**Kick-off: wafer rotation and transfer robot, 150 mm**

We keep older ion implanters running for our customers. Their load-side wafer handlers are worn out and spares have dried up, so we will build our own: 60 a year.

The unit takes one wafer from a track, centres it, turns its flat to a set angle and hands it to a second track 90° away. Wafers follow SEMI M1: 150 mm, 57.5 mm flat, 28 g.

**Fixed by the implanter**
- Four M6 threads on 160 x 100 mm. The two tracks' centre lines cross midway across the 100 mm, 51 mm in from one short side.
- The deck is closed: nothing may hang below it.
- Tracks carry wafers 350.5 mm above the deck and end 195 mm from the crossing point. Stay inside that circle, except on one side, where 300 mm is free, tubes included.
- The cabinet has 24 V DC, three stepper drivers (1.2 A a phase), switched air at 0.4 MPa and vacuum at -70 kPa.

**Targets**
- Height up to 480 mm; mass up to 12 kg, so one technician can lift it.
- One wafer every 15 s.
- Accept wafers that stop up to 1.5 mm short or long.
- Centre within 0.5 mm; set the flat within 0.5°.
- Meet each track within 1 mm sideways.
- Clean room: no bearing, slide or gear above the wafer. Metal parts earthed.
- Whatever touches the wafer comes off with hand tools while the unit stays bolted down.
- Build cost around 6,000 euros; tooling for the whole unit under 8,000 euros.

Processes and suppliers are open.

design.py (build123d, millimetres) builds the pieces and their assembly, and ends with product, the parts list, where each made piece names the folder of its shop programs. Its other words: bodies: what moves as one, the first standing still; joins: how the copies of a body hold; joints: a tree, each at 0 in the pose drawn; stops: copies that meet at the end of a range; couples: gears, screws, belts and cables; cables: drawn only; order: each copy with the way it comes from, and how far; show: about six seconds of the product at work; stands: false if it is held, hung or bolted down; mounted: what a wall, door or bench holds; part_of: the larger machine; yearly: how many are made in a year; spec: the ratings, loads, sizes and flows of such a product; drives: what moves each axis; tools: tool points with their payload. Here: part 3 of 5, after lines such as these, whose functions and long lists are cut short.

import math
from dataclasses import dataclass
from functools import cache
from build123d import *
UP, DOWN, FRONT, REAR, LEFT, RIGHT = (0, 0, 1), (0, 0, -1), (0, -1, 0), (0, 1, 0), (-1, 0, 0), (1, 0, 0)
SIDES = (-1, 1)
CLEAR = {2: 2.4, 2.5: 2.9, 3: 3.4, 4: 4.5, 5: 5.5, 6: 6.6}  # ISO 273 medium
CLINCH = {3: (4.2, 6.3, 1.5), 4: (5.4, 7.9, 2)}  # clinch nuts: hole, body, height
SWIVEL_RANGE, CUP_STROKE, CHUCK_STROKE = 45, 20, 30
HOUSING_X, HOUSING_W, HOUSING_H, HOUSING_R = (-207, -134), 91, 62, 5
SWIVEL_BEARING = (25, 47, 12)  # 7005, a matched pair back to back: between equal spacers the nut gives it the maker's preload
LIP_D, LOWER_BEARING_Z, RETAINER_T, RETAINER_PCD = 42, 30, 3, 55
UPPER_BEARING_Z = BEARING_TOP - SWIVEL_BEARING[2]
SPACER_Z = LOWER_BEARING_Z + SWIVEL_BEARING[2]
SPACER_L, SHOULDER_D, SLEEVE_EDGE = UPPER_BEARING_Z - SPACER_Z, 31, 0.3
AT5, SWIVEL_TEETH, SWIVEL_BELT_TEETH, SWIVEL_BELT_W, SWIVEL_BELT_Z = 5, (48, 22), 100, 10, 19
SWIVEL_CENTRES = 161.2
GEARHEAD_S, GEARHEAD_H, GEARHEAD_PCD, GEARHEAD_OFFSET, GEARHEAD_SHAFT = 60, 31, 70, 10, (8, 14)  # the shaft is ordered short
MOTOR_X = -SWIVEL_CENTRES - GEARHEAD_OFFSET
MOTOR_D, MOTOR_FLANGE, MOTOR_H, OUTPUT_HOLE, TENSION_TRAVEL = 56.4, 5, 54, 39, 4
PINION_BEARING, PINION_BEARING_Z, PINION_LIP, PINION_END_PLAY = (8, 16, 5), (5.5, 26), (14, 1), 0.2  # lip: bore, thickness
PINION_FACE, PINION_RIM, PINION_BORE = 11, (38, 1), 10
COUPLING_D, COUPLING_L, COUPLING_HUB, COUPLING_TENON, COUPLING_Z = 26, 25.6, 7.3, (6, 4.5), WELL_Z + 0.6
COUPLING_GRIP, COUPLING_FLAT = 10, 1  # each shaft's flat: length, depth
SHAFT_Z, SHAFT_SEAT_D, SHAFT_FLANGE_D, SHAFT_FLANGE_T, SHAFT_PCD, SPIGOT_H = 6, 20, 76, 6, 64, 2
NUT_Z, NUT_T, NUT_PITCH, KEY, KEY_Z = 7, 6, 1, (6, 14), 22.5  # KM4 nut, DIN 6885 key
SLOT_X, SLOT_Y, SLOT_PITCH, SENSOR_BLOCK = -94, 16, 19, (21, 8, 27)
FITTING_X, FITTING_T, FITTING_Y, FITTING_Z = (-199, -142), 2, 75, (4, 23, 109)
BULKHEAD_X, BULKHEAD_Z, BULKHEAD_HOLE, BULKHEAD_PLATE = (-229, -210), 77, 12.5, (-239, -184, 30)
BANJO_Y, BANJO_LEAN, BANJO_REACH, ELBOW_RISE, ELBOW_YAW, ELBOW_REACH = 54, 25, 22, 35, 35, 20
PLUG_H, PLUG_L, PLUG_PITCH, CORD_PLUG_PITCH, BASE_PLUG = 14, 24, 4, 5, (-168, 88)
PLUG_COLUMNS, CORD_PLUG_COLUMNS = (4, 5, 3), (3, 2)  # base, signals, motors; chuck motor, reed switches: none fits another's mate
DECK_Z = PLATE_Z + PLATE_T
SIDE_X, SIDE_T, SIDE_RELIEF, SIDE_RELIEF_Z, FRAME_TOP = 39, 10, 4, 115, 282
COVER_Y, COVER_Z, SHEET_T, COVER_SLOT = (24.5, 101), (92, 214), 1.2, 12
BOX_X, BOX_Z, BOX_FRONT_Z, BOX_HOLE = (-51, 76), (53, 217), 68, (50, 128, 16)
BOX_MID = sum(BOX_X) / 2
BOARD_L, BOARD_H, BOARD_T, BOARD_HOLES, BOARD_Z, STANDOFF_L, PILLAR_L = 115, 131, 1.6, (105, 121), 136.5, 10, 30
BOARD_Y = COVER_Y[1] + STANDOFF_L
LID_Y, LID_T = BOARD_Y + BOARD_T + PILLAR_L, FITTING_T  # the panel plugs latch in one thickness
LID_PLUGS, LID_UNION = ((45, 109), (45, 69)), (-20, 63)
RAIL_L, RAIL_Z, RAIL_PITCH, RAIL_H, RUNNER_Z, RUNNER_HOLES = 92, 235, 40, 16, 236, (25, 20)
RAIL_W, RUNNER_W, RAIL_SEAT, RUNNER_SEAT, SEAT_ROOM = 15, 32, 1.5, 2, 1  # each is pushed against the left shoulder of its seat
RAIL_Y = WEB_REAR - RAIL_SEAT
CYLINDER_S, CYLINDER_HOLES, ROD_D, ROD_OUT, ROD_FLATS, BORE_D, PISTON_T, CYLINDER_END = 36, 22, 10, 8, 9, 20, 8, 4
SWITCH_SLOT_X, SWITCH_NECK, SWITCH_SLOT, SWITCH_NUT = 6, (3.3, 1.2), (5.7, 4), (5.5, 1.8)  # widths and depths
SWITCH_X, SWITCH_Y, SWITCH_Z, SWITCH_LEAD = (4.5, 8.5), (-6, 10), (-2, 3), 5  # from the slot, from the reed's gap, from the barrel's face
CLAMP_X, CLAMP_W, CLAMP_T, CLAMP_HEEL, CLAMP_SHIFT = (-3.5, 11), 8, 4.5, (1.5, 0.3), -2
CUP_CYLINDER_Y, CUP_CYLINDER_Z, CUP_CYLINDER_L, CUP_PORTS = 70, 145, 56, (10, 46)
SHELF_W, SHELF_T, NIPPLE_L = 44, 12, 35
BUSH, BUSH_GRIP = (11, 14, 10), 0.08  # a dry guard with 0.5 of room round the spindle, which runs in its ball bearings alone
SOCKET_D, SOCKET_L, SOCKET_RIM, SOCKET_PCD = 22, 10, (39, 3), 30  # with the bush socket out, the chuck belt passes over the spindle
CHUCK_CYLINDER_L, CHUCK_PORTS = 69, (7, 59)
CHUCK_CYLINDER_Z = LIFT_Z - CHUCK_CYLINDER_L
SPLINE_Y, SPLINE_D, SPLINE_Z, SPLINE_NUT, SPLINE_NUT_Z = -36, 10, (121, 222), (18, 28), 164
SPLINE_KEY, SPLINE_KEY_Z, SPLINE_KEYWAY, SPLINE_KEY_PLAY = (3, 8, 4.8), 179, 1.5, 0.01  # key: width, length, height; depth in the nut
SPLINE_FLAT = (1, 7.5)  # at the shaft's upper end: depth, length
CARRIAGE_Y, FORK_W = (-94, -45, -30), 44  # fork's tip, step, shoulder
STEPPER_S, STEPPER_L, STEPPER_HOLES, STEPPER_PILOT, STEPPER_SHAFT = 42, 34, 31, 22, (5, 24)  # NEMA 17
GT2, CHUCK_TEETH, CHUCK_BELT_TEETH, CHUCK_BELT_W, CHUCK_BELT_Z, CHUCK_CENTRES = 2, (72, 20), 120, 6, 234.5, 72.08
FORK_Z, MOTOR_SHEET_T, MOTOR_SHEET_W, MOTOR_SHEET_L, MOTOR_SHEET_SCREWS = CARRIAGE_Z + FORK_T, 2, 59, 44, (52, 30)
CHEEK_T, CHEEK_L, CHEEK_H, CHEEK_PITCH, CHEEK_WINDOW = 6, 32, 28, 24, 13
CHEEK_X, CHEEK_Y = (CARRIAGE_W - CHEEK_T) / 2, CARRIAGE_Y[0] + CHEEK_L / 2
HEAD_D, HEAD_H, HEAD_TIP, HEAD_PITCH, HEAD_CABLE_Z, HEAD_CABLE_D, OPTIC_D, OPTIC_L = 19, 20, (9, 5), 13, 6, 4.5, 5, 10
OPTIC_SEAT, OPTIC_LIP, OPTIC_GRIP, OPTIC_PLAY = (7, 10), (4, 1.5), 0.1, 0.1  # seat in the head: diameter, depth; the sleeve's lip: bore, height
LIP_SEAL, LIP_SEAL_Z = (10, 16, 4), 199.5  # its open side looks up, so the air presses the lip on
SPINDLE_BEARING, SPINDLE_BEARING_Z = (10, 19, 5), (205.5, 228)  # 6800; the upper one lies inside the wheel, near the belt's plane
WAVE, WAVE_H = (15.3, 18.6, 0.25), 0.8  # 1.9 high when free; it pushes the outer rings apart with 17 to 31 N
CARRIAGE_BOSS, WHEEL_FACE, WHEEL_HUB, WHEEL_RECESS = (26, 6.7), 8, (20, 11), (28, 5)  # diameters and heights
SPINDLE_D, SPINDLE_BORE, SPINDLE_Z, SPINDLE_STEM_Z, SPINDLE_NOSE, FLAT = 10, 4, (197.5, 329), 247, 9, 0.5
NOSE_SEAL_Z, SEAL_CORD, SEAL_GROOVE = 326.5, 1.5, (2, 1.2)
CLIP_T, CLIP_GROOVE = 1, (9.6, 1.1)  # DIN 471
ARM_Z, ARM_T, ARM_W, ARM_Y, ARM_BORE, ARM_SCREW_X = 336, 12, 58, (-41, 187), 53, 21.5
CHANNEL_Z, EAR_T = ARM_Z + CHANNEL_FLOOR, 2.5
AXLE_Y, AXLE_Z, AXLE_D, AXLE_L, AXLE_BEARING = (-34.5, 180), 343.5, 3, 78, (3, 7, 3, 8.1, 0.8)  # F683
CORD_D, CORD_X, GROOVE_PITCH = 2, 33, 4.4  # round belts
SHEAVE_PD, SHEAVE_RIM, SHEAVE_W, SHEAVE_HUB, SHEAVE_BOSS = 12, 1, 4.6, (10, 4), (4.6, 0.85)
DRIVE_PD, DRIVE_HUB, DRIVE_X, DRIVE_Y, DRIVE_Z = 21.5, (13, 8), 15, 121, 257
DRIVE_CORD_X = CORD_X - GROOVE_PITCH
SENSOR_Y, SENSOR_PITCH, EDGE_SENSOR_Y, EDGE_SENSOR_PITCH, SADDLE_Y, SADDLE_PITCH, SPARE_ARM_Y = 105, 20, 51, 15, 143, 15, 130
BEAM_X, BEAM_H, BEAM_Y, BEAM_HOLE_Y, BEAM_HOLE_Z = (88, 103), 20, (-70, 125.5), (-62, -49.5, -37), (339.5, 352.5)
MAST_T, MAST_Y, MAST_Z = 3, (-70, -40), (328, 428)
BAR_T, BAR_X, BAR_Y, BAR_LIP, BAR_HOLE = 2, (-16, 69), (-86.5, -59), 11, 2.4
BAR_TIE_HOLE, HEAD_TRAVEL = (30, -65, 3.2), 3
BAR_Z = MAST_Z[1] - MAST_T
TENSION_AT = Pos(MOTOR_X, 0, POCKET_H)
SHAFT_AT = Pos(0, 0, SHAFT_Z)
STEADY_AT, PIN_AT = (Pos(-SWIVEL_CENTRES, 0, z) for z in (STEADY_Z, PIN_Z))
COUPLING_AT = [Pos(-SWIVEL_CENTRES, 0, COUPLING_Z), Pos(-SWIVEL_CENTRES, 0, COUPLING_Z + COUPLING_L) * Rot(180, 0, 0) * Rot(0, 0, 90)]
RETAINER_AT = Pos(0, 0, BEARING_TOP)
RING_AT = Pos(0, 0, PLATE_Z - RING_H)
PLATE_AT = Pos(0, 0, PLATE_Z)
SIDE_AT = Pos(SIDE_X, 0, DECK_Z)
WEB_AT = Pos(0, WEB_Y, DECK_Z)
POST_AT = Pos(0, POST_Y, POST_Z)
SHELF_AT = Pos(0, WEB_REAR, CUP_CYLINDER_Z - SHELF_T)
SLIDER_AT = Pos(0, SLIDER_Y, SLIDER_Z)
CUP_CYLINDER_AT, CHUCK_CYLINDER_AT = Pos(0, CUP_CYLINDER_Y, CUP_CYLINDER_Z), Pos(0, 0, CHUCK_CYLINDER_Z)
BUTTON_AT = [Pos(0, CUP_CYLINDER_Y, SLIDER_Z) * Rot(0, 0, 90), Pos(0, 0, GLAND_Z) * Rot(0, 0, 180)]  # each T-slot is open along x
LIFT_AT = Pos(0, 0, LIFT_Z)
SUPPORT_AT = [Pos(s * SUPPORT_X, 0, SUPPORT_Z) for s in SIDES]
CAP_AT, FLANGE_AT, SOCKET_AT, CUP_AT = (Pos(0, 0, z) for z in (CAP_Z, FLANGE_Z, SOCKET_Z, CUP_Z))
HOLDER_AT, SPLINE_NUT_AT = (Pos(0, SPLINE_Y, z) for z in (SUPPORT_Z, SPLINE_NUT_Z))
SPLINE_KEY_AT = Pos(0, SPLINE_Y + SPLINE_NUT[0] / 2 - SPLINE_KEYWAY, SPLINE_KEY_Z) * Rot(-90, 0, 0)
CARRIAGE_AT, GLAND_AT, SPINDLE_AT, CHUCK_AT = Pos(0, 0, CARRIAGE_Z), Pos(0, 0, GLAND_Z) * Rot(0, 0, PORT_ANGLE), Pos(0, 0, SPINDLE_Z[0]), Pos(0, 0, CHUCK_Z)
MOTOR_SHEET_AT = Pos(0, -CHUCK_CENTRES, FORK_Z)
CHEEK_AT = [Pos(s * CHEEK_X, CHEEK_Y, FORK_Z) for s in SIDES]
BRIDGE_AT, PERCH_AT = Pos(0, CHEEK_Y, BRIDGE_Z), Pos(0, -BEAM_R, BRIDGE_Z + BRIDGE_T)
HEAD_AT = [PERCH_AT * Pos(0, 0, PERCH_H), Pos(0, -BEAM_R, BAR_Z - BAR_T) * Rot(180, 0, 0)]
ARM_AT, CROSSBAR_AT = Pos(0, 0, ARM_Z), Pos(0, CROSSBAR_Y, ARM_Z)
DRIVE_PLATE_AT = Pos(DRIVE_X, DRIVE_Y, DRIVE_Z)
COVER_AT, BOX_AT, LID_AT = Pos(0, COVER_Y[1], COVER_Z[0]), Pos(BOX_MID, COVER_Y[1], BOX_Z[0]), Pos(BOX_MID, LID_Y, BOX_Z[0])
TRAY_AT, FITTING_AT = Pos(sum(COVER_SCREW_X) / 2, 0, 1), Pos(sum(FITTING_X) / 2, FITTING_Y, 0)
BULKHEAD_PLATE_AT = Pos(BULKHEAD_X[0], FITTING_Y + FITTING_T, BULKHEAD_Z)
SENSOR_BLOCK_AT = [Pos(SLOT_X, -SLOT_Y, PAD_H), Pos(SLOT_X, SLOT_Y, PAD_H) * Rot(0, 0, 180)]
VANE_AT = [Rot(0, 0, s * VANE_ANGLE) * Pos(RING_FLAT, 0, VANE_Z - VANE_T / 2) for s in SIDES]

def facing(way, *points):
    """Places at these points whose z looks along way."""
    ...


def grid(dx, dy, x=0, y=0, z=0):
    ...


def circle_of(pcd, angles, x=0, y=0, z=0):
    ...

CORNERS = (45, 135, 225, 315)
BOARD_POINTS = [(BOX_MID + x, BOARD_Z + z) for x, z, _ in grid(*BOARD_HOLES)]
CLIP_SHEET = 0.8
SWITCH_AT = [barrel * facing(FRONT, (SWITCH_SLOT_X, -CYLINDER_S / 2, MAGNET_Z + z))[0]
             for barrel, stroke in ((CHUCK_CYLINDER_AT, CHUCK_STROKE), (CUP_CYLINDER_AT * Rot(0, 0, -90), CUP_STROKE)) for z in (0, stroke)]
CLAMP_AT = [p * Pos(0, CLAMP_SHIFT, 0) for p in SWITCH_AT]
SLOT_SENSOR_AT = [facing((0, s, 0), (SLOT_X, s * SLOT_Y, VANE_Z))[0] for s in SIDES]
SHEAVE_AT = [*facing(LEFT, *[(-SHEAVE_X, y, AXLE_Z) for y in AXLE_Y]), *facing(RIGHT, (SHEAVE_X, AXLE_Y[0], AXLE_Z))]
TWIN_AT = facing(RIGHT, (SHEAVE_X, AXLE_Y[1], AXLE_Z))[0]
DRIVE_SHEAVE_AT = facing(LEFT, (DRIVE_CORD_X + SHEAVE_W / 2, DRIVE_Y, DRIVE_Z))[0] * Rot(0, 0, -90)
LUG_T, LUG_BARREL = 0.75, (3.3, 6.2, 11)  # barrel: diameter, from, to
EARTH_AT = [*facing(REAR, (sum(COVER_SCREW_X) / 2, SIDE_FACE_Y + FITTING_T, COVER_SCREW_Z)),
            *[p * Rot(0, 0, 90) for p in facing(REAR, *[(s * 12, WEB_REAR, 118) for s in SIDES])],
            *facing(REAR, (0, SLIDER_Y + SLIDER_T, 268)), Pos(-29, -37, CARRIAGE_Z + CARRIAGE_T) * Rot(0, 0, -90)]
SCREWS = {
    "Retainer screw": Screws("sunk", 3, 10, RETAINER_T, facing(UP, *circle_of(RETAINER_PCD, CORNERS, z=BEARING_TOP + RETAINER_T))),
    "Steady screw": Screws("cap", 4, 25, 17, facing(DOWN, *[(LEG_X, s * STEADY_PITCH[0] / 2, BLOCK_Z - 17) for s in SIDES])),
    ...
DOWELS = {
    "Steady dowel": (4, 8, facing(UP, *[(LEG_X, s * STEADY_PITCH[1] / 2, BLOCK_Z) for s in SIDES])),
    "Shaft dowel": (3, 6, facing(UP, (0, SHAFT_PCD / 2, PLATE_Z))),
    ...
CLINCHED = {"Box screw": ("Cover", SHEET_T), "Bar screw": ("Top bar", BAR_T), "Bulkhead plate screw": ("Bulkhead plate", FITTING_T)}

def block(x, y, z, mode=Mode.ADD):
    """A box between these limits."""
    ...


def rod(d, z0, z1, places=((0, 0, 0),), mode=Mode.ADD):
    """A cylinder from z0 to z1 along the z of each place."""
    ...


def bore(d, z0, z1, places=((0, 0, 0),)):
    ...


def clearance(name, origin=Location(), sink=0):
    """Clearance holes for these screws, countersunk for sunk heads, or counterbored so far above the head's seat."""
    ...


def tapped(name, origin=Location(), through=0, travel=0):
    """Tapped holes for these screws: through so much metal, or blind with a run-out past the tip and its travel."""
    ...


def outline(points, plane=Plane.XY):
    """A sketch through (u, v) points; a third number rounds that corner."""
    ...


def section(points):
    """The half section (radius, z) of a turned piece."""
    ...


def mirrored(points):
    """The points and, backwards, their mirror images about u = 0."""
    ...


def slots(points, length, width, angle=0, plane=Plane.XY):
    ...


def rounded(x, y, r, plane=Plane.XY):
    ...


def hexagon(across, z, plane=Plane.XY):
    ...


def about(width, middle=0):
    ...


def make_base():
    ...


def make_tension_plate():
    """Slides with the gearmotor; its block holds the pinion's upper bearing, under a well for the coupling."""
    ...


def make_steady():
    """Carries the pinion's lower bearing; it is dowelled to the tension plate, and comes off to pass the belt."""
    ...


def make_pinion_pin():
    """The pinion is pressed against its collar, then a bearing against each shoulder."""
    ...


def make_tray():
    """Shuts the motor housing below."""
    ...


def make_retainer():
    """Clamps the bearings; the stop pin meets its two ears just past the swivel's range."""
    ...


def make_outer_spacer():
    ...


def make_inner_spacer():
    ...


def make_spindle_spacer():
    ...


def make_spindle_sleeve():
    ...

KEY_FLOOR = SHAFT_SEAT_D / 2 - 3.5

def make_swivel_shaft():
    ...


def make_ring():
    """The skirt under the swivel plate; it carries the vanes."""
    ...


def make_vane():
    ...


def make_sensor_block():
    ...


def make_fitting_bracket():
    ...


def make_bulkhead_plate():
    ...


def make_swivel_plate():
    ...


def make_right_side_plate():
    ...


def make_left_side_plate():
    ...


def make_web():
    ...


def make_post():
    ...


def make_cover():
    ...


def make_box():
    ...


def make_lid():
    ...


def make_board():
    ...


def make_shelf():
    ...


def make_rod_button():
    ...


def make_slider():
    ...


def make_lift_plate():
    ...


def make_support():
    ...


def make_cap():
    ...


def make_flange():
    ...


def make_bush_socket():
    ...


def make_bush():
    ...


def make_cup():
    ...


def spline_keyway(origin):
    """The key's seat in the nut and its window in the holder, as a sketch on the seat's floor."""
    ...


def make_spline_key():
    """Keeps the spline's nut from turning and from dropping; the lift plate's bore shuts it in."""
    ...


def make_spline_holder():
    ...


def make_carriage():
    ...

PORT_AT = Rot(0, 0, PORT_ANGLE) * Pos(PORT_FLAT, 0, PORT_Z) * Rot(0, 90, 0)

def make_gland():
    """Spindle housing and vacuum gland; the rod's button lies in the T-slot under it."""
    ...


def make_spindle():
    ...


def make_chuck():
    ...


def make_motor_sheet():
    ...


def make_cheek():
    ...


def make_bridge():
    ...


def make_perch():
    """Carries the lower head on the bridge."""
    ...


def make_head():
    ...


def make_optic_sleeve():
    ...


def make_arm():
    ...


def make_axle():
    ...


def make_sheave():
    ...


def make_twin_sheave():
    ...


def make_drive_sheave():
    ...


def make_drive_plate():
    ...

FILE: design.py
def pinned(name):
    d, length, places = DOWELS[name]
    with BuildPart() as pin:
        rod(d, 0, length)
        chamfer(pin.edges().filter_by(GeomType.CIRCLE), 0.1 * d)
    return [p * Pos(0, 0, -length / 2) * pin.part for p in places]


def tube(inside, outside, z0, z1):
    with BuildPart() as part:
        rod(outside, z0, z1)
        bore(inside, z0, z1)
    return part.part


def bearing_rings(d, outside, wide, flange=0, flange_t=0):
    """Inner and outer ring of a shielded ball bearing; the shields belong to the outer ring."""
    land, corner = d + 0.32 * (outside - d), 0.6 if d > 20 else 0.3 if d > 5 else 0.1
    with BuildPart() as inner:
        rod(land, 0, wide)
        bore(d, 0, wide)
        chamfer(inner.edges().filter_by(GeomType.CIRCLE).group_by(SortBy.RADIUS)[0], corner)
    with BuildPart() as outer:
        rod(outside, 0, wide)
        chamfer(outer.edges().filter_by(GeomType.CIRCLE), corner)
        if flange:
            rod(flange, wide - flange_t, wide)
        bore(land + 0.2, 0, wide)
        for z in (0, wide - 0.3):
            bore(outside - 0.3 * (outside - d), z, z + 0.3)
    return inner.part, outer.part


def make_lip_seal():
    """Its flat back is at z = 0; the lip leans toward the open side."""
    r, rim, wide = LIP_SEAL[0] / 2, LIP_SEAL[1] / 2, LIP_SEAL[2]
    case = [(rim - 0.2, 0), (rim, 0.4), (rim, wide), (rim - 0.8, wide), (rim - 0.8, 1.1)]
    lip = [(r + 1.2, 1.1), (r + 1.2, wide - 0.2), (r + 0.9, wide - 0.2), (r, 2.9), (r + 0.8, 1.1), (r + 0.9, 0)]
    with BuildPart() as seal:
        revolve(section([*case, *lip]), Axis.Z)
    return seal.part


def make_o_ring(inside):
    with BuildPart() as ring:
        Torus((inside + SEAL_CORD) / 2, SEAL_CORD / 2)
    return ring.part


def make_circlip():
    with BuildPart() as clip:
        rod(13.4, 0, CLIP_T)
        block(about(6.4), (4, 7.4), (0, CLIP_T))
        bore(CLIP_GROOVE[0], 0, CLIP_T)
        block(about(1), (0, 8), (0, CLIP_T), Mode.SUBTRACT)
        bore(1.2, 0, CLIP_T, [(s * 1.8, 6.1, 0) for s in SIDES])
    return clip.part


def make_wave_washer():
    """Three waves, drawn at its working height."""
    (inside, outside, t), turns = WAVE, [math.radians(a) for a in range(0, 360, 10)]
    rims = [Edge.make_spline([(d / 2 * math.cos(a), d / 2 * math.sin(a), (WAVE_H - t) * (1 + math.cos(3 * a)) / 2) for a in turns], periodic=True) for d in (inside, outside)]
    with BuildPart() as washer:
        extrude(Face.make_surface_from_curves(*rims), t, dir=UP)
    return washer.part


def make_shaft_nut():
    with BuildPart() as nut:
        rod(32, 0, NUT_T)
        bore(SHAFT_SEAT_D, 0, NUT_T)
        with PolarLocations(16, 4):
            Box(4, 4, 2 * NUT_T, mode=Mode.SUBTRACT)
    return nut.part


def make_key():
    with BuildPart() as key:
        with BuildSketch():
            SlotOverall(KEY[1], KEY[0])
        extrude(amount=KEY[0])
        chamfer(key.faces().sort_by(Axis.Z)[0].edges() + key.faces().sort_by(Axis.Z)[-1].edges(), 0.3)
    return key.part


GEARHEAD_AT = Pos(MOTOR_X, 0, HOUSING_H)
GEARHEAD_HOLES = circle_of(GEARHEAD_PCD, CORNERS)
MOTOR_LEAD_Z = MOTOR_H - 9


def make_gearhead():
    with BuildPart() as case:
        extrude(rounded(about(GEARHEAD_S), about(GEARHEAD_S), 4), GEARHEAD_H)
        chamfer(case.edges().group_by(Axis.Z)[-1], 0.5)
        rod(24, -3, 0, [(GEARHEAD_OFFSET, 0, 0)])
        bore(GEARHEAD_SHAFT[0] + 0.1, -3, 20, [(GEARHEAD_OFFSET, 0, 0)])
        bore(CLEAR[4], 0, GEARHEAD_H, GEARHEAD_HOLES)
    return case.part


def make_swivel_motor():
    with BuildPart() as motor:
        extrude(rounded(about(GEARHEAD_S), about(GEARHEAD_S), 4), MOTOR_FLANGE)
        chamfer(motor.edges().group_by(Axis.Z)[0], 0.5)
        rod(MOTOR_D, 0, MOTOR_H)
        chamfer(motor.edges().group_by(Axis.Z)[-1], 0.8)
        for z in (14, 35):  # seams between stack and end bells
            add(tube(MOTOR_D - 0.8, MOTOR_D + 1, z, z + 0.5), mode=Mode.SUBTRACT)
        rod(9, 0, MOTOR_D / 2 + 3, facing(RIGHT, (0, 0, MOTOR_LEAD_Z)))  # lead bush
        bore(CLEAR[4], 0, MOTOR_FLANGE, GEARHEAD_HOLES)
    return motor.part


def d_shaft(d, z0, z1, flat, flat_z):
    with BuildPart() as shaft:
        rod(d, z0, z1)
        chamfer(shaft.edges().filter_by(GeomType.CIRCLE), 0.3)
        block((d / 2 - flat, d), about(d), flat_z, Mode.SUBTRACT)
    return shaft.part

def make_coupling_hub():
    wide, high = COUPLING_TENON
    with BuildPart() as hub:
        rod(COUPLING_D, 0, COUPLING_HUB + high)
        for s in SIDES:
            block(about(COUPLING_D), (s * wide / 2, s * COUPLING_D), (COUPLING_HUB, COUPLING_HUB + high), Mode.SUBTRACT)
        bore(GEARHEAD_SHAFT[0] + 0.02, 0, COUPLING_HUB + high)
        tapped("Coupling set screw", COUPLING_AT[0], 3)
    return hub.part


def make_coupling_disc():
    """The hubs' tenons slide in its two crossed slots."""
    (wide, deep), high = COUPLING_TENON, COUPLING_L - 2 * COUPLING_HUB
    with BuildPart() as disc:
        rod(COUPLING_D, 0, high)
        bore(GEARHEAD_SHAFT[0] + 3, 0, high)
        block(about(COUPLING_D), about(wide), (0, deep), Mode.SUBTRACT)
        block(about(wide), about(COUPLING_D), (high - deep, high), Mode.SUBTRACT)
    return disc.part


def make_stepper_caps():
    half, holes = STEPPER_S / 2, grid(STEPPER_HOLES, STEPPER_HOLES)
    with BuildPart() as caps:
        for z in ((-10, 0), (-STEPPER_L, 11 - STEPPER_L)):
            block(about(STEPPER_S), about(STEPPER_S), z)
        chamfer(caps.edges().filter_by(Axis.Z), 3)
        rod(STEPPER_PILOT, 0, 2)
        bore(STEPPER_SHAFT[0] + 0.1, -STEPPER_L, 2)
        bore(3, -4.5, 0, holes)
        bore(9, -STEPPER_L, 1.5 - STEPPER_L)
        with BuildSketch(Plane.XY.offset(-STEPPER_L)):  # three lugs of the rear cap hold the bearing
            with PolarLocations(0, 3):
                SlotArc(CenterArc((0, 0), 8.5, -30, 60, mode=Mode.PRIVATE), 3)
        extrude(amount=0.6, mode=Mode.SUBTRACT)
        for x, y, _ in holes:  # heads of the case screws
            add(Pos(x, y, -STEPPER_L) * tube(5.2, 6.4, 0, 1.5), mode=Mode.SUBTRACT)
            for wide, deep in ((3, 0.6), (0.6, 3)):
                block(about(wide, x), about(deep, y), (-STEPPER_L, 1.2 - STEPPER_L), Mode.SUBTRACT)
        block((-half, 2 - half), about(6), about(4, 7 - STEPPER_L), Mode.SUBTRACT)  # the leads come out here
    return caps.part


def make_stepper_stack():
    with BuildPart() as stack:
        block(about(STEPPER_S - 0.4), about(STEPPER_S - 0.4), (11 - STEPPER_L, -10))
        chamfer(stack.edges().filter_by(Axis.Z), 6)
        bore(STEPPER_SHAFT[0] + 0.1, -STEPPER_L, 0)
    return stack.part


@dataclass
class BeltDrive:
    """A toothed belt from a wheel at the origin to a pinion at x = centres."""
    pitch: float
    teeth: tuple
    belt_teeth: int
    wide: float
    centres: float
    back: float
    land: float
    tooth: list  # half a belt tooth: along the belt, depth below the land
    groove: tuple  # of the pulleys: depth, mouth, floor
    heading: float

    def __post_init__(self):
        self.r1, self.r2 = (n * self.pitch / (2 * math.pi) for n in self.teeth)
        self.slope = math.asin((self.r1 - self.r2) / self.centres)
        self.run, self.wrap = self.centres * math.cos(self.slope), self.r2 * (math.pi - 2 * self.slope)

    def angle(self, wheel, s):
        """Where on wheel 0 or pinion 1 the belt lies, s along its loop."""
        return math.pi / 2 - self.slope - (s - self.run) / self.r2 if wheel else self.slope - math.pi / 2 - (s - 2 * self.run - self.wrap) / self.r1

    def point(self, s, h):
        sin, cos, back = math.sin(self.slope), math.cos(self.slope), s - self.run - self.wrap
        if s < self.run:
            return (self.r1 + h) * sin + s * cos, (self.r1 + h) * cos - s * sin
        if back < 0:
            return self.centres + (self.r2 + h) * math.cos(self.angle(1, s)), (self.r2 + h) * math.sin(self.angle(1, s))
        if back < self.run:
            return self.centres + (self.r2 + h) * sin - back * cos, -(self.r2 + h) * cos - back * sin
        return (self.r1 + h) * math.cos(self.angle(0, s)), (self.r1 + h) * math.sin(self.angle(0, s))

    def belt(self):
        half = [(u, -self.land - depth) for u, depth in self.tooth]
        inside = [self.point((k + 0.5) * self.pitch + u, h) for k in range(self.belt_teeth) for u, h in [(-u, h) for u, h in half[::-1]] + half]
        with BuildPart() as belt:
            extrude(Face(loop(self.r1 + self.back, self.r2 + self.back, self.centres), [Wire.make_polygon(inside)]), self.wide / 2, both=True)
        return belt.part

    def pulley(self, wheel, face, hub, hole, rim=None):
        """Its teeth are centred on z = 0 and mesh with the belt as placed; the hub starts where they end."""
        r, (depth, mouth, floor) = (self.r1, self.r2)[wheel] - self.land, self.groove
        with BuildPart() as pulley:
            with BuildSketch():
                Circle(r)
                with PolarLocations(r, self.teeth[wheel], self.heading + math.degrees(self.angle(wheel, self.pitch / 2))):
                    Polygon((0.3, mouth / 2), (-depth, floor / 2), (-depth, -floor / 2), (0.3, -mouth / 2), align=None, mode=Mode.SUBTRACT)
            extrude(amount=face / 2, both=True)
            for s in SIDES if rim else ():
                rod(rim[0], s * face / 2, s * (face / 2 + rim[1]))
            rod(hub[0], face / 2, hub[1])
            bore(hole, -face, hub[1])
        return pulley.part


def loop(r1, r2, centres):
    """The way of a belt round circles at the origin and at x = centres."""
    a = math.asin((r1 - r2) / centres)
    p, q = (r1 * math.sin(a), r1 * math.cos(a)), (centres + r2 * math.sin(a), r2 * math.cos(a))
    return Wire([Edge.make_line(p, q), Edge.make_three_point_arc(q, (centres + r2, 0), (q[0], -q[1])),
                 Edge.make_line((q[0], -q[1]), (p[0], -p[1])), Edge.make_three_point_arc((p[0], -p[1]), (-r1, 0), p)])


SWIVEL_DRIVE = BeltDrive(AT5, SWIVEL_TEETH, SWIVEL_BELT_TEETH, SWIVEL_BELT_W, SWIVEL_CENTRES, 0.9, 0.6, [(1.25, 1.2), (1.8, 0)], (1.3, 4.2, 2.7), 180)
CHUCK_DRIVE = BeltDrive(GT2, CHUCK_TEETH, CHUCK_BELT_TEETH, CHUCK_BELT_W, CHUCK_CENTRES, 0.38, 0.25, [(0.35, 0.7), (0.62, 0)], (0.75, 1.4, 0.9), -90)
SWIVEL_WHEEL_AT, SWIVEL_PINION_AT = Pos(0, 0, SWIVEL_BELT_Z), Pos(-SWIVEL_CENTRES, 0, SWIVEL_BELT_Z)
CHUCK_WHEEL_AT, CHUCK_PINION_AT = Pos(0, 0, CHUCK_BELT_Z), Pos(0, -CHUCK_CENTRES, CHUCK_BELT_Z)


def make_swivel_wheel():
    with BuildPart() as wheel:
        add(SWIVEL_DRIVE.pulley(0, 2 * (SWIVEL_BELT_Z - NUT_Z - NUT_T), (SHOULDER_D, LOWER_BEARING_Z - SWIVEL_BELT_Z), SHAFT_SEAT_D + 0.02))
        block((0, SHAFT_SEAT_D / 2 + 2.8), about(KEY[0]), about(30), Mode.SUBTRACT)
    return wheel.part


def make_chuck_wheel():
    with BuildPart() as wheel:
        add(CHUCK_DRIVE.pulley(0, WHEEL_FACE, WHEEL_HUB, SPINDLE_D + 0.01))
        bore(WHEEL_RECESS[0], -WHEEL_FACE / 2, WHEEL_RECESS[1] - WHEEL_FACE / 2)
        tapped("Chuck wheel set screw", CHUCK_WHEEL_AT, 3)
    return wheel.part


def with_set_screw(pulley, name, origin):
    with BuildPart() as wheel:
        add(pulley)
        tapped(name, origin, 3)
    return wheel.part


def make_cord(d1, d2, centres):
    way = loop(d1 / 2, d2 / 2, centres)
    with BuildPart() as cord:
        with BuildSketch(Plane(origin=way @ 0, z_dir=way % 0)):
            Circle(CORD_D / 2)
        sweep(path=way)
    return cord.part


def rail_section(play):
    w, n = RAIL_W / 2 + play, 6.3 + play
    return outline(mirrored([(w, -play), (w, 4.5), (n, 5.8), (n, 6.8), (w, 8), (w, 10 + play)]), Plane.XZ)


RAIL_AT, RUNNER_AT = (facing(REAR, (0, RAIL_Y, z))[0] for z in (RAIL_Z, RUNNER_Z))


def make_rail():
    with BuildPart() as rail:
        extrude(rail_section(0), RAIL_L / 2, both=True)
        clearance("Rail screw", RAIL_AT, 5)
    return rail.part


def make_runner():
    with BuildPart() as runner:
        block(about(RUNNER_W), about(26.7), (4, RAIL_H))
        block(about(RUNNER_W - 1), about(42.1), (4, RAIL_H - 0.6))
        extrude(rail_section(0.15), 25, both=True, mode=Mode.SUBTRACT)
        bore(3, RAIL_H - 4, RAIL_H, grid(*RUNNER_HOLES))
    return runner.part


PORTS_AT = [*facing(RIGHT, *[(CYLINDER_S / 2, CUP_CYLINDER_Y, CUP_CYLINDER_Z + z) for z in CUP_PORTS]),
            *facing(LEFT, *[(-CYLINDER_S / 2, 0, CHUCK_CYLINDER_Z + z) for z in CHUCK_PORTS])]
VALVE_AT = [p * Pos(0, 0, NIPPLE_L) * Rot(0, 0, turn) for p, turn in zip(PORTS_AT, (-78, -118, -70, -34))]


def cylinder_holes(origin, ports, foot):
    """A cylinder's tapped holes: place, diameter, depth."""
    return [*[(p, 5, 10) for p in foot], *[(origin.inverse() * p, 5, 4.5) for p in ports]]


CUP_CYLINDER_HOLES = cylinder_holes(CUP_CYLINDER_AT, PORTS_AT[:2], facing(DOWN, *grid(CYLINDER_HOLES, CYLINDER_HOLES)))
CHUCK_CYLINDER_HOLES = cylinder_holes(CHUCK_CYLINDER_AT, PORTS_AT[2:], facing(UP, *grid(CYLINDER_HOLES, CYLINDER_HOLES, z=CHUCK_CYLINDER_L)))


def make_cylinder(length, stroke, holes, switch):
    with BuildPart() as body:
        extrude(rounded(about(CYLINDER_S), about(CYLINDER_S), 3.5), length)
        bore(BORE_D, CYLINDER_END, CYLINDER_END + PISTON_T + stroke)
        bore(ROD_D + 0.1, CYLINDER_END, length)
        for place, d, depth in holes:
            bore(d, -depth, 0, [place])
        with Locations(switch):
            block(about(SWITCH_NECK[0]), about(2 * length), (-SWITCH_NECK[1], 0), Mode.SUBTRACT)
            block(about(SWITCH_SLOT[0]), about(2 * length), (-SWITCH_SLOT[1], -SWITCH_NECK[1]), Mode.SUBTRACT)
            block((SWITCH_X[0] - 0.05, SWITCH_X[1] + 0.05), about(2 * length), (SWITCH_Z[0], 0), Mode.SUBTRACT)
    return body.part


def make_piston_rod(length):
    top = length + ROD_OUT
    with BuildPart() as piston:
        rod(BORE_D - 0.1, CYLINDER_END, CYLINDER_END + PISTON_T)
        rod(ROD_D, CYLINDER_END, top)
        bore(6, top - 12, top)
        for s in SIDES:
            block((s * ROD_FLATS / 2, s * ROD_D), about(ROD_D), (top - 5, top), Mode.SUBTRACT)
    return piston.part


def make_reed_switch():
    with BuildPart() as switch:
        block(SWITCH_X, SWITCH_Y, SWITCH_Z)
    return switch.part


def make_switch_clamp():
    """It stands on its heel and on the switch, so the screw between them presses the switch into its groove."""
    heel, gap = CLAMP_HEEL
    with BuildPart() as clamp:
        extrude(rounded(CLAMP_X, about(CLAMP_W), 1), CLAMP_T)
        block((CLAMP_X[0] + heel, CLAMP_X[1]), about(CLAMP_W), (0, gap), Mode.SUBTRACT)
        block(SWITCH_X, about(CLAMP_W), (0, SWITCH_Z[1]), Mode.SUBTRACT)
        bore(CLEAR[3], 0, CLAMP_T)
    return clamp.part


def make_switch_nut():
    wide, t = SWITCH_NUT
    with BuildPart() as nut:
        block(about(wide), about(wide), (-t, 0))
        bore(3, -t, 0)
    return nut.part


def make_nipple():
    with BuildPart() as nipple:
        extrude(hexagon(8, 0), NIPPLE_L)
        rod(5, -4, 0)
        bore(5, NIPPLE_L - 5, NIPPLE_L)
        bore(2.5, -4, NIPPLE_L)
    return nipple.part


VALVE_BRANCH, VALVE_REACH, COLLAR_SEAT = Pos(0, 0, 8) * Rot(0, 90, 0), 19, 3


def make_valve_needle():
    with BuildPart() as needle:
        rod(5, -4, 13)
        for z, across, t in ((0, 8, 2.5), (13.5, 8, 2.5), (16, 6, 1.6)):
            extrude(hexagon(across, z), t)
        rod(5, 12, 14)
        rod(2.5, 17, 21)
        rod(6.5, 20, 24)
        bore(2.5, -4, 9)
    return needle.part


def make_valve_body():
    with BuildPart() as body:
        rod(10, 2.5, 13.5)
        rod(7, 0, 8, [VALVE_BRANCH])
        rod(11.5, 6.5, VALVE_REACH, [VALVE_BRANCH])
        bore(5, 0, 14)
        bore(2.5, 0, 9, [VALVE_BRANCH])
        bore(6.1, 8, VALVE_REACH, [VALVE_BRANCH])
        bore(8, VALVE_REACH - COLLAR_SEAT, VALVE_REACH, [VALVE_BRANCH])
    return body.part


def make_collar(tube_d):
    """The release ring of a push-in fitting."""
    with BuildPart() as collar:
        rod(tube_d + 2, -COLLAR_SEAT, 2)
        rod(tube_d + 5, 1, 3)
        bore(tube_d + 0.1, -COLLAR_SEAT, 3)
    return collar.part


VACUUM_FITTING_L = 14


def make_vacuum_fitting():
    with BuildPart() as fitting:
        rod(5, -4, 0)
        extrude(hexagon(8, 0), 4)
        rod(8, 4, VACUUM_FITTING_L)
        bore(2.5, -4, 4)
        bore(4.1, 3, VACUUM_FITTING_L)
        bore(6, VACUUM_FITTING_L - COLLAR_SEAT, VACUUM_FITTING_L)
    return fitting.part


UNION_AT = [*facing(REAR, *[(x, FITTING_Y + FITTING_T, BULKHEAD_Z) for x in BULKHEAD_X]), *facing(FRONT, (LID_UNION[0], LID_Y + LID_T, LID_UNION[1]))]
UNION_NUT_AT = [p * Pos(0, 0, FITTING_T) for p in UNION_AT]
UNION_HEX, UNION_THREAD, G18 = 10, 12.5, 9.73
BANJO_AT = [p * Pos(0, 0, -UNION_HEX) * Rot(180, 0, 0) * Rot(0, 0, 90 - BANJO_LEAN) for p in UNION_AT[:2]]
BANJO_MID = FITTING_Y + FITTING_T - UNION_HEX - BANJO_Y
BANJO_BRANCH = Pos(0, 0, BANJO_MID) * Rot(0, 90, 0)
ELBOW_AT = [p * BANJO_BRANCH * Pos(0, 0, ELBOW_RISE) * Rot(0, 0, 90 + ELBOW_YAW) for p in BANJO_AT]


def make_union():
    with BuildPart() as union:
        extrude(hexagon(15, 0), -UNION_HEX)
        rod(12, 0, UNION_THREAD)
        bore(G18, -UNION_HEX, 7 - UNION_HEX)
        bore(4, -UNION_HEX, 1)
        bore(6.1, 0, UNION_THREAD)
        bore(8, UNION_THREAD - COLLAR_SEAT, UNION_THREAD)
    return union.part


INLET_HEAD, INLET_THREAD = 4, 20


def make_vacuum_inlet():
    with BuildPart() as union:
        extrude(hexagon(14, 0), -INLET_HEAD)
        rod(12, 0, INLET_THREAD)
        rod(6, -INLET_HEAD - 3, INLET_THREAD + 3)
        for z in (-INLET_HEAD - 3, INLET_THREAD + 1):  # release collars
            rod(9, z, z + 2)
        bore(2.5, 0, INLET_THREAD)
        bore(4.1, -INLET_HEAD - 3, 7)
        bore(4.1, 9, INLET_THREAD + 3)
    return union.part


def make_union_nut():
    with BuildPart() as nut:
        extrude(hexagon(15, 0), 4)
        bore(12, 0, 4)
    return nut.part


def make_banjo_bolt():
    with BuildPart() as bolt:
        rod(G18, -6, BANJO_MID + 8)
        rod(13, 0, BANJO_MID - 8)
        extrude(hexagon(14, BANJO_MID + 8), 5)
        bore(4, -6, BANJO_MID + 2)
    return bolt.part


def make_banjo():
    with BuildPart() as banjo:
        rod(16, BANJO_MID - 8, BANJO_MID + 8)
        rod(13, 0, BANJO_REACH, [BANJO_BRANCH])
        bore(G18, 0, 2 * BANJO_MID)
        bore(6, 9, BANJO_REACH, [BANJO_BRANCH])
        bore(8, BANJO_REACH - COLLAR_SEAT, BANJO_REACH, [BANJO_BRANCH])
        bore(4, 0, 9, [BANJO_BRANCH])
    return banjo.part


ELBOW_MOUTH = Rot(0, 90, 0) * Pos(0, 0, ELBOW_REACH)


def make_elbow():
    with BuildPart() as elbow:
        rod(6, 9 - ELBOW_RISE, 0)
        rod(10, -6, 4.5)
        rod(10.5, -ELBOW_REACH + 2, -3, [ELBOW_MOUTH])
        rod(8, -ELBOW_REACH, 0, [ELBOW_MOUTH])
        rod(12, -1.5, 0, [ELBOW_MOUTH])
        bore(6.1, -14, 0, [ELBOW_MOUTH])
        bore(3.5, -ELBOW_REACH, 0, [ELBOW_MOUTH])
        bore(3.8, 9 - ELBOW_RISE, 2)
    return elbow.part


PLUG_AT = [*facing(REAR, (BASE_PLUG[0], FITTING_Y, BASE_PLUG[1])), *facing(REAR, *[(x, LID_Y, z) for x, z in LID_PLUGS])]
CORD_PLUG_AT = [Pos(35, 75, 48) * Rot(0, 0, 90), Pos(17, 91, 54) * Rot(38, 0, 0) * Rot(0, 0, 90)]


def plug_body(z0, z1, columns, rows, pitch):
    with BuildPart() as body:
        block(about(pitch * (columns + 1)), about(PLUG_H), (z0, z1))
        for z in ((z0, z0 + 6), (z1 - 6, z1)):
            bore(pitch - 1, *z, GridLocations(pitch, pitch, columns, rows).local_locations)
    return body.part


def make_panel_plug(columns):
    half, tip = PLUG_PITCH * (columns + 1) / 2, 10
    with BuildPart() as plug:
        add(plug_body(tip - PLUG_L, tip, columns, 3, PLUG_PITCH))
        block(about(2 * half + 3), about(PLUG_H + 3), (-1.2, 0))
        for s in SIDES:  # latch arms
            block((s * (half - 2), s * (half - 1)), about(PLUG_H), (0, tip - 1.5), Mode.SUBTRACT)
            extrude(outline([(s * half, FITTING_T), (s * (half + 0.7), FITTING_T), (s * half, 6)], Plane.XZ), 3, both=True)
    return plug.part


def make_cord_plug(columns):
    with BuildPart() as plug:
        add(plug_body(-15, 15, columns, 2, CORD_PLUG_PITCH))
        block(about(CORD_PLUG_PITCH * (columns + 1) + 2), about(PLUG_H + 2), (-13, 1))
    return plug.part


def make_earth_lug():
    d, near, far = LUG_BARREL
    with BuildPart() as lug:
        rod(8, 0, LUG_T)
        block((0, near + 0.6), about(2.8), (0, LUG_T))
        bore(4.3, 0, LUG_T)
        add(facing(RIGHT, (0, 0, d / 2))[0] * tube(d - 2 * LUG_T + 0.1, d, near, far))
    return lug.part


def photo_sensor(length, ear_t, pitch, gap=0):
    """A plug-in photo microsensor that extends along +x, with two ears."""
    with BuildPart() as sensor:
        block((-3, length), about(13), (0, 7))
        extrude(slots([(0, 0)], pitch + 6, 6, 90), ear_t)
        bore(CLEAR[3], 0, ear_t, [(0, s * pitch / 2, 0) for s in SIDES])
        if gap:
            block((length - 12, length), about(gap), (0, 7), Mode.SUBTRACT)
        else:
            block((length - 7, length - 2), about(8), (6.5, 7), Mode.SUBTRACT)  # window
    return sensor.part


def make_sensor_plug():
    with BuildPart() as plug:
        block((-13, -3), about(11.6), (0.5, 6.5))
        block((-14, -13), about(13), (0.2, 6.8))
    return plug.part


def make_arrival_sensor():
    with BuildPart() as sensor:
        extrude(rounded(about(27), (-6, 5.5), 1), EAR_T)
        extrude(rounded(about(15), (-15, -5), 1), 7)
        bore(CLEAR[3], 0, EAR_T, [(s * EDGE_SENSOR_PITCH / 2, 0, 0) for s in SIDES])
    return sensor.part


def make_saddle():
    with BuildPart() as saddle:
        extrude(slots([(0, 0)], SADDLE_PITCH + 7, 7), EAR_T)
        extrude(outline(mirrored([(3.5, 0), (3.5, 6, 3)]), Plane.XZ), 3.5, both=True)
        extrude(outline(mirrored([(2, -1), (2, 4.4, 1.8)]), Plane.XZ), 4, both=True, mode=Mode.SUBTRACT)
        bore(CLEAR[3], 0, EAR_T, [(s * SADDLE_PITCH / 2, 0, 0) for s in SIDES])
    return saddle.part


def make_optic():
    with BuildPart() as optic:
        rod(OPTIC_D, 0, OPTIC_L)
        fillet(optic.edges().group_by(Axis.Z)[-1], 1.5)
    return optic.part


def make_lead_bush():
    with BuildPart() as bush:
        rod(HEAD_CABLE_D + 0.3, -6, 0)
        rod(HEAD_CABLE_D + 1.5, 0, 2)
        bore(3.5, -6, 2)
    return bush.part


def make_spline_nut():
    with BuildPart() as nut:
        add(tube(SPLINE_D + 0.06, SPLINE_NUT[0], 0, SPLINE_NUT[1]))
        extrude(spline_keyway(SPLINE_NUT_AT), SPLINE_KEYWAY, mode=Mode.SUBTRACT)
    return nut.part


def make_spline_shaft():
    length = SPLINE_Z[1] - SPLINE_Z[0]
    with BuildPart() as shaft:
        rod(SPLINE_D - 0.01, 0, length)
        chamfer(shaft.edges().filter_by(GeomType.CIRCLE), 0.5)
        bore(1.8, 0, length - 9, circle_of(SPLINE_D + 0.4, (60, 120, 240, 300)))  # ball tracks
        bore(5, length - 10, length)
        block(about(SPLINE_D), (-SPLINE_D, SPLINE_FLAT[0] - SPLINE_D / 2), (length - SPLINE_FLAT[1], length), Mode.SUBTRACT)
    return shaft.part


CLIP_LOOP = (9.5, 2.8)  # its 4 mm loop squeezes the 4.4 mm cord


def make_clip():
    x, z = CLIP_LOOP
    with BuildPart() as clip:
        block((-4.5, x), about(9), (0, CLIP_SHEET))
        rod(2 * z + 0.1, -4.5, 4.5, facing(REAR, (x, 0, z + 0.05)))
        bore(2 * (z - CLIP_SHEET), -4.5, 4.5, facing(REAR, (x, 0, z + 0.05)))
        bore(CLEAR[4], 0, CLIP_SHEET)
    return clip.part


MOUNT_AT = [*facing(DOWN, *[(BEAM_X[1] - 9.5, y, ARM_Z) for y in (-3, 80)]), facing(DOWN, (BEAM_X[1] - 14, sum(MAST_Y) / 2, BAR_Z))[0] * Rot(0, 0, 90)]


def make_tie_mount():
    with BuildPart() as mount:
        extrude(rounded(about(19), about(19), 1), 1)
        extrude(rounded(about(16), about(16), 1, Plane.XY.offset(1)), 2.5, taper=50)
        block(about(19), about(3), (1, 2.3), Mode.SUBTRACT)
        for s in SIDES:
            block((2 * s, 10 * s), about(3), (1, 4), Mode.SUBTRACT)
    return mount.part


def make_tie(length, wide, r):
    """A cable tie drawn round a bundle of this length and width."""
    with BuildPart() as tie:
        extrude(rounded(about(length + 2), about(wide + 2), r + 1), 1.25, both=True)
        block((length / 2, length / 2 + 4.5), about(4.5), about(4.5))
        block((length / 2 + 1.5, length / 2 + 3.5), about(4.5), about(2.7), Mode.SUBTRACT)  # the strap's way through the head
        extrude(rounded(about(length), about(wide), r), 3, both=True, mode=Mode.SUBTRACT)
    return tie.part


def make_grommet():
    with BuildPart() as grommet:
        rod(BOX_HOLE[2] + 4, -SHEET_T - 1.5, 1.5)
        add(tube(BOX_HOLE[2], BOX_HOLE[2] + 5, -SHEET_T, 0), mode=Mode.SUBTRACT)
        bore(BOX_HOLE[2] - 4, -3, 2)
    return grommet.part


def clinch_nuts(name):
    """The nuts of these screws, on the far side of their sheet."""
    s = SCREWS[name]
    hole, body, high = CLINCH[s.d]
    with BuildPart() as nut:
        rod(body, 0, high)
        rod(hole, -0.9, 0)
        bore(s.d, -0.9, high)
    return [p * Pos(0, 0, -s.grip - CLINCHED[name][1]) * Rot(180, 0, 0) * nut.part for p in s.places]


def make_pillar():
    with BuildPart() as pillar:
        extrude(hexagon(5.5, 0), PILLAR_L)
        rod(3, -6, 0)
        bore(3, PILLAR_L - 8, PILLAR_L)
    return pillar.part


AXLE_CENTRES = AXLE_Y[1] - AXLE_Y[0]
DRIVE_CENTRES = math.hypot(AXLE_Y[1] - DRIVE_Y, AXLE_Z - DRIVE_Z)
DRIVE_SLOPE = math.degrees(math.atan2(AXLE_Z - DRIVE_Z, AXLE_Y[1] - DRIVE_Y))
STEPPER_AT = [MOTOR_SHEET_AT, facing(RIGHT, (DRIVE_X, DRIVE_Y, DRIVE_Z))[0] * Rot(0, 0, 90)]
AXLE_BEARING_AT = [facing((s, 0, 0), (s * (x + AXLE_BEARING[4] - AXLE_BEARING[2]), y, AXLE_Z))[0]
                   for s, x, y in ((-1, ARM_W / 2, AXLE_Y[0]), (1, ARM_W / 2, AXLE_Y[0]), (-1, ARM_W / 2, AXLE_Y[1]), (1, ARM_W / 2 - GROOVE_PITCH, AXLE_Y[1]))]
WAFER_SENSOR_AT = Pos(0, SENSOR_Y, CHANNEL_Z) * Rot(0, 0, -90)
BOARD_AT = facing(REAR, (BOX_MID, BOARD_Y, BOARD_Z))[0] * Rot(0, 0, 180)
OPTIC_SLEEVE_AT = [p * Pos(0, 0, HEAD_H - OPTIC_SEAT[1]) for p in HEAD_AT]
OPTIC_AT = [p * Pos(0, 0, OPTIC_LIP[1]) for p in OPTIC_SLEEVE_AT]
CHEEK_TIE, TUBE_TIE, CORD_TIE, MOUNT_TIE = (CHEEK_T + 5.2, 8.8, 0.3), (11.2, 5.4, 2.6), (7.6, 3.6, 1.7), (5, 4.2, 0.2)
CHEEK_TIE_AT = [Pos(s * (CHEEK_X + 2.5), CARRIAGE_Y[0] + 4.3, FORK_Z + CHEEK_H / 2 + 1) * Rot(0, 0, 90 - s * 90) for s in SIDES]
TUBE_TIE_AT = [Pos(-243, 35, 141) * Rot(14, -38, 235), Pos(-257, 27, 225) * Rot(0, 22, 245)]
CORD_TIE_AT = [Pos(56, 46, 156) * Rot(0, 0, 90), Pos(61, 37, 114) * Rot(-32, 0, 90), Pos(22.5, -23.5, 152), Pos(21.5, -23.5, 134)]
MOUNT_TIE_AT = [p * Location(Plane(origin=(0, 0, 4.8), x_dir=UP, z_dir=REAR)) for p in MOUNT_AT]
HOSE_TIE, BAR_TIE = (3.8, 3.8, 1.8), (9, BAR_T + 3.6, 0.2)
HOSE_TIE_AT = [*facing((0, 1, -1), (56, 22, 200)), facing(LEFT, (-5, -68, 84))[0] * Rot(0, 0, -90)]
BAR_TIE_AT = facing(RIGHT, (BAR_TIE_HOLE[0], BAR_TIE_HOLE[1] + (BAR_TIE[0] + 1) / 2, BAR_Z - BAR_TIE[1] / 2))[0]

if __name__ == "__main__":
    swivel_inner, swivel_outer = bearing_rings(*SWIVEL_BEARING)
    spindle_inner, spindle_outer = bearing_rings(*SPINDLE_BEARING)
    pinion_inner, pinion_outer = bearing_rings(*PINION_BEARING)
    axle_inner, axle_outer = bearing_rings(*AXLE_BEARING)
    assembly = Compound(children=[
        Location() * make_base(),  # Base-1
        TRAY_AT * make_tray(),  # Tray-1
        TENSION_AT * make_tension_plate(),  # Tension plate-1
        RETAINER_AT * make_retainer(),  # Retainer-1
        *[Pos(0, 0, z) * swivel_outer for z in (LOWER_BEARING_Z, UPPER_BEARING_Z)],  # Swivel bearing outer ring
        *[Pos(0, 0, z) * swivel_inner for z in (LOWER_BEARING_Z, UPPER_BEARING_Z)],  # Swivel bearing inner ring
        Pos(0, 0, SPACER_Z) * make_outer_spacer(),  # Outer spacer-1
        Pos(0, 0, SPACER_Z) * make_inner_spacer(),  # Inner spacer-1
        GEARHEAD_AT * make_gearhead(),  # Gearhead-1
        GEARHEAD_AT * Pos(0, 0, GEARHEAD_H) * make_swivel_motor(),  # Swivel motor-1
        GEARHEAD_AT * Pos(GEARHEAD_OFFSET, 0, 0) * Rot(0, 0, -90) * d_shaft(GEARHEAD_SHAFT[0], -GEARHEAD_SHAFT[1], 19.9, COUPLING_FLAT, (-GEARHEAD_SHAFT[1], COUPLING_GRIP - GEARHEAD_SHAFT[1])),  # Gearhead shaft-1
        *[p * part for part in [make_coupling_hub()] for p in COUPLING_AT],  # Coupling hub
        COUPLING_AT[0] * Pos(0, 0, COUPLING_HUB) * make_coupling_disc(),  # Coupling disc-1
        SWIVEL_PINION_AT * SWIVEL_DRIVE.pulley(1, PINION_FACE, (2 * PINION_BORE, PINION_FACE / 2 + PINION_RIM[1]), PINION_BORE, PINION_RIM),  # Swivel pinion-1
        PIN_AT * make_pinion_pin(),  # Pinion pin-1
        STEADY_AT * make_steady(),  # Steady-1
        *[Pos(-SWIVEL_CENTRES, 0, z) * pinion_outer for z in PINION_BEARING_Z],  # Pinion bearing outer ring
        *[Pos(-SWIVEL_CENTRES, 0, z) * pinion_inner for z in PINION_BEARING_Z],  # Pinion bearing inner ring
        SWIVEL_WHEEL_AT * make_swivel_wheel(),  # Swivel wheel-1
        SWIVEL_WHEEL_AT * Rot(0, 0, SWIVEL_DRIVE.heading) * SWIVEL_DRIVE.belt(),  # Swivel belt-1
        SHAFT_AT * make_swivel_shaft(),  # Swivel shaft-1
        Pos(KEY_FLOOR, 0, KEY_Z) * Rot(0, 90, 0) * make_key(),  # Key-1
        Pos(0, 0, NUT_Z) * make_shaft_nut(),  # Shaft nut-1
        *[p * part for part in [make_sensor_block()] for p in SENSOR_BLOCK_AT],  # Sensor block
        *[p * photo_sensor(22, 3, SLOT_PITCH, 4) for p in SLOT_SENSOR_AT],  # Slot sensor
        *[p * make_sensor_plug() for p in SLOT_SENSOR_AT],  # Slot sensor plug
        FITTING_AT * make_fitting_bracket(),  # Fitting bracket-1
        BULKHEAD_PLATE_AT * make_bulkhead_plate(),  # Bulkhead plate-1
        *[p * make_union() for p in UNION_AT[:2]],  # Union
        UNION_AT[2] * make_vacuum_inlet(),  # Vacuum inlet-1
        *[p * make_union_nut() for p in UNION_NUT_AT],  # Union nut
        *[p * Pos(0, 0, UNION_THREAD) * make_collar(6) for p in UNION_AT[:2]],  # Union collar
        *[p * make_banjo_bolt() for p in BANJO_AT],  # Banjo bolt
        *[p * make_banjo() for p in BANJO_AT],  # Banjo
        *[p * BANJO_BRANCH * Pos(0, 0, BANJO_REACH) * make_collar(6) for p in BANJO_AT],  # Banjo collar
        *[p * make_elbow() for p in ELBOW_AT],  # Elbow

        PLUG_AT[0] * make_panel_plug(PLUG_COLUMNS[0]),  # Panel plug-1
        PLUG_AT[1] * make_panel_plug(PLUG_COLUMNS[1]),  # Signal plug-1
        PLUG_AT[2] * make_panel_plug(PLUG_COLUMNS[2]),  # Motor plug-1
        *[p * make_earth_lug() for p in EARTH_AT],  # Earth lug
        RING_AT * make_ring(),  # Ring-1
        *[p * make_vane() for p in VANE_AT],  # Vane
        PLATE_AT * make_swivel_plate(),  # Swivel plate-1
        SIDE_AT * make_right_side_plate(),  # Right side plate-1
        Pos(-SIDE_X, 0, DECK_Z) * make_left_side_plate(),  # Left side plate-1
        WEB_AT * make_web(),  # Web-1
        POST_AT * make_post(),  # Post-1
        COVER_AT * make_cover(),  # Cover-1
        *[*clinch_nuts("Box screw"), *clinch_nuts("Bar screw")],  # Clinch nut
        *clinch_nuts("Bulkhead plate screw"),  # Small clinch nut
        BOX_AT * make_box(),  # Box-1
        Pos(*BOX_HOLE[:2], BOX_Z[1]) * make_grommet(),  # Grommet-1
        *[p * tube(3, 4.2, 0, STANDOFF_L) for p in facing(REAR, *[(x, COVER_Y[1], z) for x, z in BOARD_POINTS])],  # Standoff
        BOARD_AT * make_board(),  # Board-1
        *[p * make_pillar() for p in facing(REAR, *[(x, BOARD_Y + BOARD_T, z) for x, z in BOARD_POINTS])],  # Pillar
        LID_AT * make_lid(),  # Lid-1
        CORD_PLUG_AT[0] * make_cord_plug(CORD_PLUG_COLUMNS[0]),  # Cord plug-1
        CORD_PLUG_AT[1] * make_cord_plug(CORD_PLUG_COLUMNS[1]),  # Reed plug-1
        RAIL_AT * make_rail(),  # Rail-1
        RUNNER_AT * make_runner(),  # Runner-1
        SHELF_AT * make_shelf(),  # Shelf-1
        CUP_CYLINDER_AT * make_cylinder(CUP_CYLINDER_L, CUP_STROKE, CUP_CYLINDER_HOLES, CUP_CYLINDER_AT.inverse() * SWITCH_AT[2]),  # Cup cylinder-1
        CUP_CYLINDER_AT * make_piston_rod(CUP_CYLINDER_L),  # Cup piston-1
        *[p * part for part in [make_rod_button()] for p in BUTTON_AT],  # Rod button
        SLIDER_AT * make_slider(),  # Slider-1
        LIFT_AT * make_lift_plate(),  # Lift plate-1
        *[p * part for part in [make_support()] for p in SUPPORT_AT],  # Support
        CAP_AT * make_cap(),  # Cap-1
        FLANGE_AT * make_flange(),  # Flange-1
        SOCKET_AT * make_bush_socket(),  # Bush socket-1
        SOCKET_AT * Pos(0, 0, SOCKET_RIM[1] - BUSH[2]) * make_bush(),  # Bush-1
        CUP_AT * make_cup(),  # Cup-1
        CHUCK_CYLINDER_AT * make_cylinder(CHUCK_CYLINDER_L, CHUCK_STROKE, CHUCK_CYLINDER_HOLES, CHUCK_CYLINDER_AT.inverse() * SWITCH_AT[0]),  # Chuck cylinder-1
        CHUCK_CYLINDER_AT * make_piston_rod(CHUCK_CYLINDER_L),  # Chuck piston-1
        *[p * make_reed_switch() for p in SWITCH_AT],  # Reed switch
        *[p * make_switch_clamp() for p in CLAMP_AT],  # Switch clamp
        *[p * Pos(0, 0, -SWITCH_NECK[1]) * make_switch_nut() for p in CLAMP_AT],  # Switch nut
        *[p * make_nipple() for p in PORTS_AT],  # Nipple
        *[p * make_valve_needle() for p in VALVE_AT],  # Valve needle
        *[p * make_valve_body() for p in VALVE_AT],  # Valve body
        *[p * VALVE_BRANCH * Pos(0, 0, VALVE_REACH) * make_collar(6) for p in VALVE_AT],  # Valve collar
        HOLDER_AT * make_spline_holder(),  # Spline holder-1
        SPLINE_NUT_AT * make_spline_nut(),  # Spline nut-1
        SPLINE_KEY_AT * make_spline_key(),  # Spline key-1
        Pos(0, SPLINE_Y, SPLINE_Z[0]) * make_spline_shaft(),  # Spline shaft-1
        CARRIAGE_AT * make_carriage(),  # Carriage-1
        GLAND_AT * make_gland(),  # Gland-1
        PORT_AT * make_vacuum_fitting(),  # Vacuum fitting-1
        PORT_AT * Pos(0, 0, VACUUM_FITTING_L) * make_collar(4),  # Vacuum collar-1
        *[Pos(0, 0, z) * spindle_outer for z in SPINDLE_BEARING_Z],  # Spindle bearing outer ring
        *[Pos(0, 0, z) * spindle_inner for z in SPINDLE_BEARING_Z],  # Spindle bearing inner ring
        Pos(0, 0, SPINDLE_BEARING_Z[0] + SPINDLE_BEARING[2]) * make_spindle_spacer(),  # Spindle spacer-1
        Pos(0, 0, SPINDLE_BEARING_Z[0] + SPINDLE_BEARING[2]) * make_spindle_sleeve(),  # Spindle sleeve-1
        Pos(0, 0, SPINDLE_BEARING_Z[1] - WAVE_H) * make_wave_washer(),  # Wave washer-1
        SPINDLE_AT * make_spindle(),  # Spindle-1
        *[Pos(0, 0, z) * make_circlip() for z in (SPINDLE_BEARING_Z[0] - CLIP_T, SPINDLE_BEARING_Z[1] + SPINDLE_BEARING[2])],  # Circlip
        Pos(0, 0, LIP_SEAL_Z) * make_lip_seal(),  # Gland seal-1
        Pos(0, 0, NOSE_SEAL_Z) * make_o_ring(5.5),  # Chuck seal-1
        CHUCK_AT * make_chuck(),  # Chuck-1
        CHUCK_WHEEL_AT * make_chuck_wheel(),  # Chuck wheel-1
        CHUCK_PINION_AT * with_set_screw(CHUCK_DRIVE.pulley(1, 7, (15, 13.5), STEPPER_SHAFT[0] + 0.02, (16.5, 1)), "Chuck pinion set screw", CHUCK_PINION_AT),  # Chuck pinion-1
        CHUCK_WHEEL_AT * Rot(0, 0, CHUCK_DRIVE.heading) * CHUCK_DRIVE.belt(),  # Chuck belt-1
        MOTOR_SHEET_AT * make_motor_sheet(),  # Motor sheet-1
        *[p * make_stepper_caps() for p in STEPPER_AT],  # Stepper caps
        *[p * make_stepper_stack() for p in STEPPER_AT],  # Stepper stack
        *[p * d_shaft(STEPPER_SHAFT[0], 1 - STEPPER_L, STEPPER_SHAFT[1], FLAT, (4, STEPPER_SHAFT[1])) for p in STEPPER_AT],  # Stepper shaft
        *[p * part for part in [make_cheek()] for p in CHEEK_AT],  # Cheek
        BRIDGE_AT * make_bridge(),  # Bridge-1
        PERCH_AT * make_perch(),  # Perch-1
        *[p * part for part in [make_head()] for p in HEAD_AT],  # Head
        *[p * part for part in [make_optic_sleeve()] for p in OPTIC_SLEEVE_AT],  # Optic sleeve
        OPTIC_AT[0] * make_optic(),  # Receiver-1
        OPTIC_AT[1] * make_optic(),  # Emitter-1
        *[p * facing(FRONT, (0, -HEAD_D / 2, HEAD_CABLE_Z))[0] * make_lead_bush() for p in HEAD_AT],  # Lead bush
        ARM_AT * make_arm(),  # Arm-1
        *[p * axle_outer for p in AXLE_BEARING_AT],  # Axle bearing outer ring
        *[p * axle_inner for p in AXLE_BEARING_AT],  # Axle bearing inner ring
        *[p * make_axle() for p in facing(RIGHT, *[(0, y, AXLE_Z) for y in AXLE_Y])],  # Axle
        *[p * part for part in [make_sheave()] for p in SHEAVE_AT],  # Sheave
        TWIN_AT * make_twin_sheave(),  # Twin sheave-1
        DRIVE_SHEAVE_AT * make_drive_sheave(),  # Drive sheave-1
        *[p * make_cord(SHEAVE_PD, SHEAVE_PD, AXLE_CENTRES) for p in facing(RIGHT, *[(s * CORD_X, AXLE_Y[0], AXLE_Z) for s in SIDES])],  # Track belt
        facing(RIGHT, (DRIVE_CORD_X, DRIVE_Y, DRIVE_Z))[0] * Rot(0, 0, DRIVE_SLOPE) * make_cord(DRIVE_PD, SHEAVE_PD, DRIVE_CENTRES),  # Drive belt-1
        DRIVE_PLATE_AT * make_drive_plate(),  # Drive plate-1
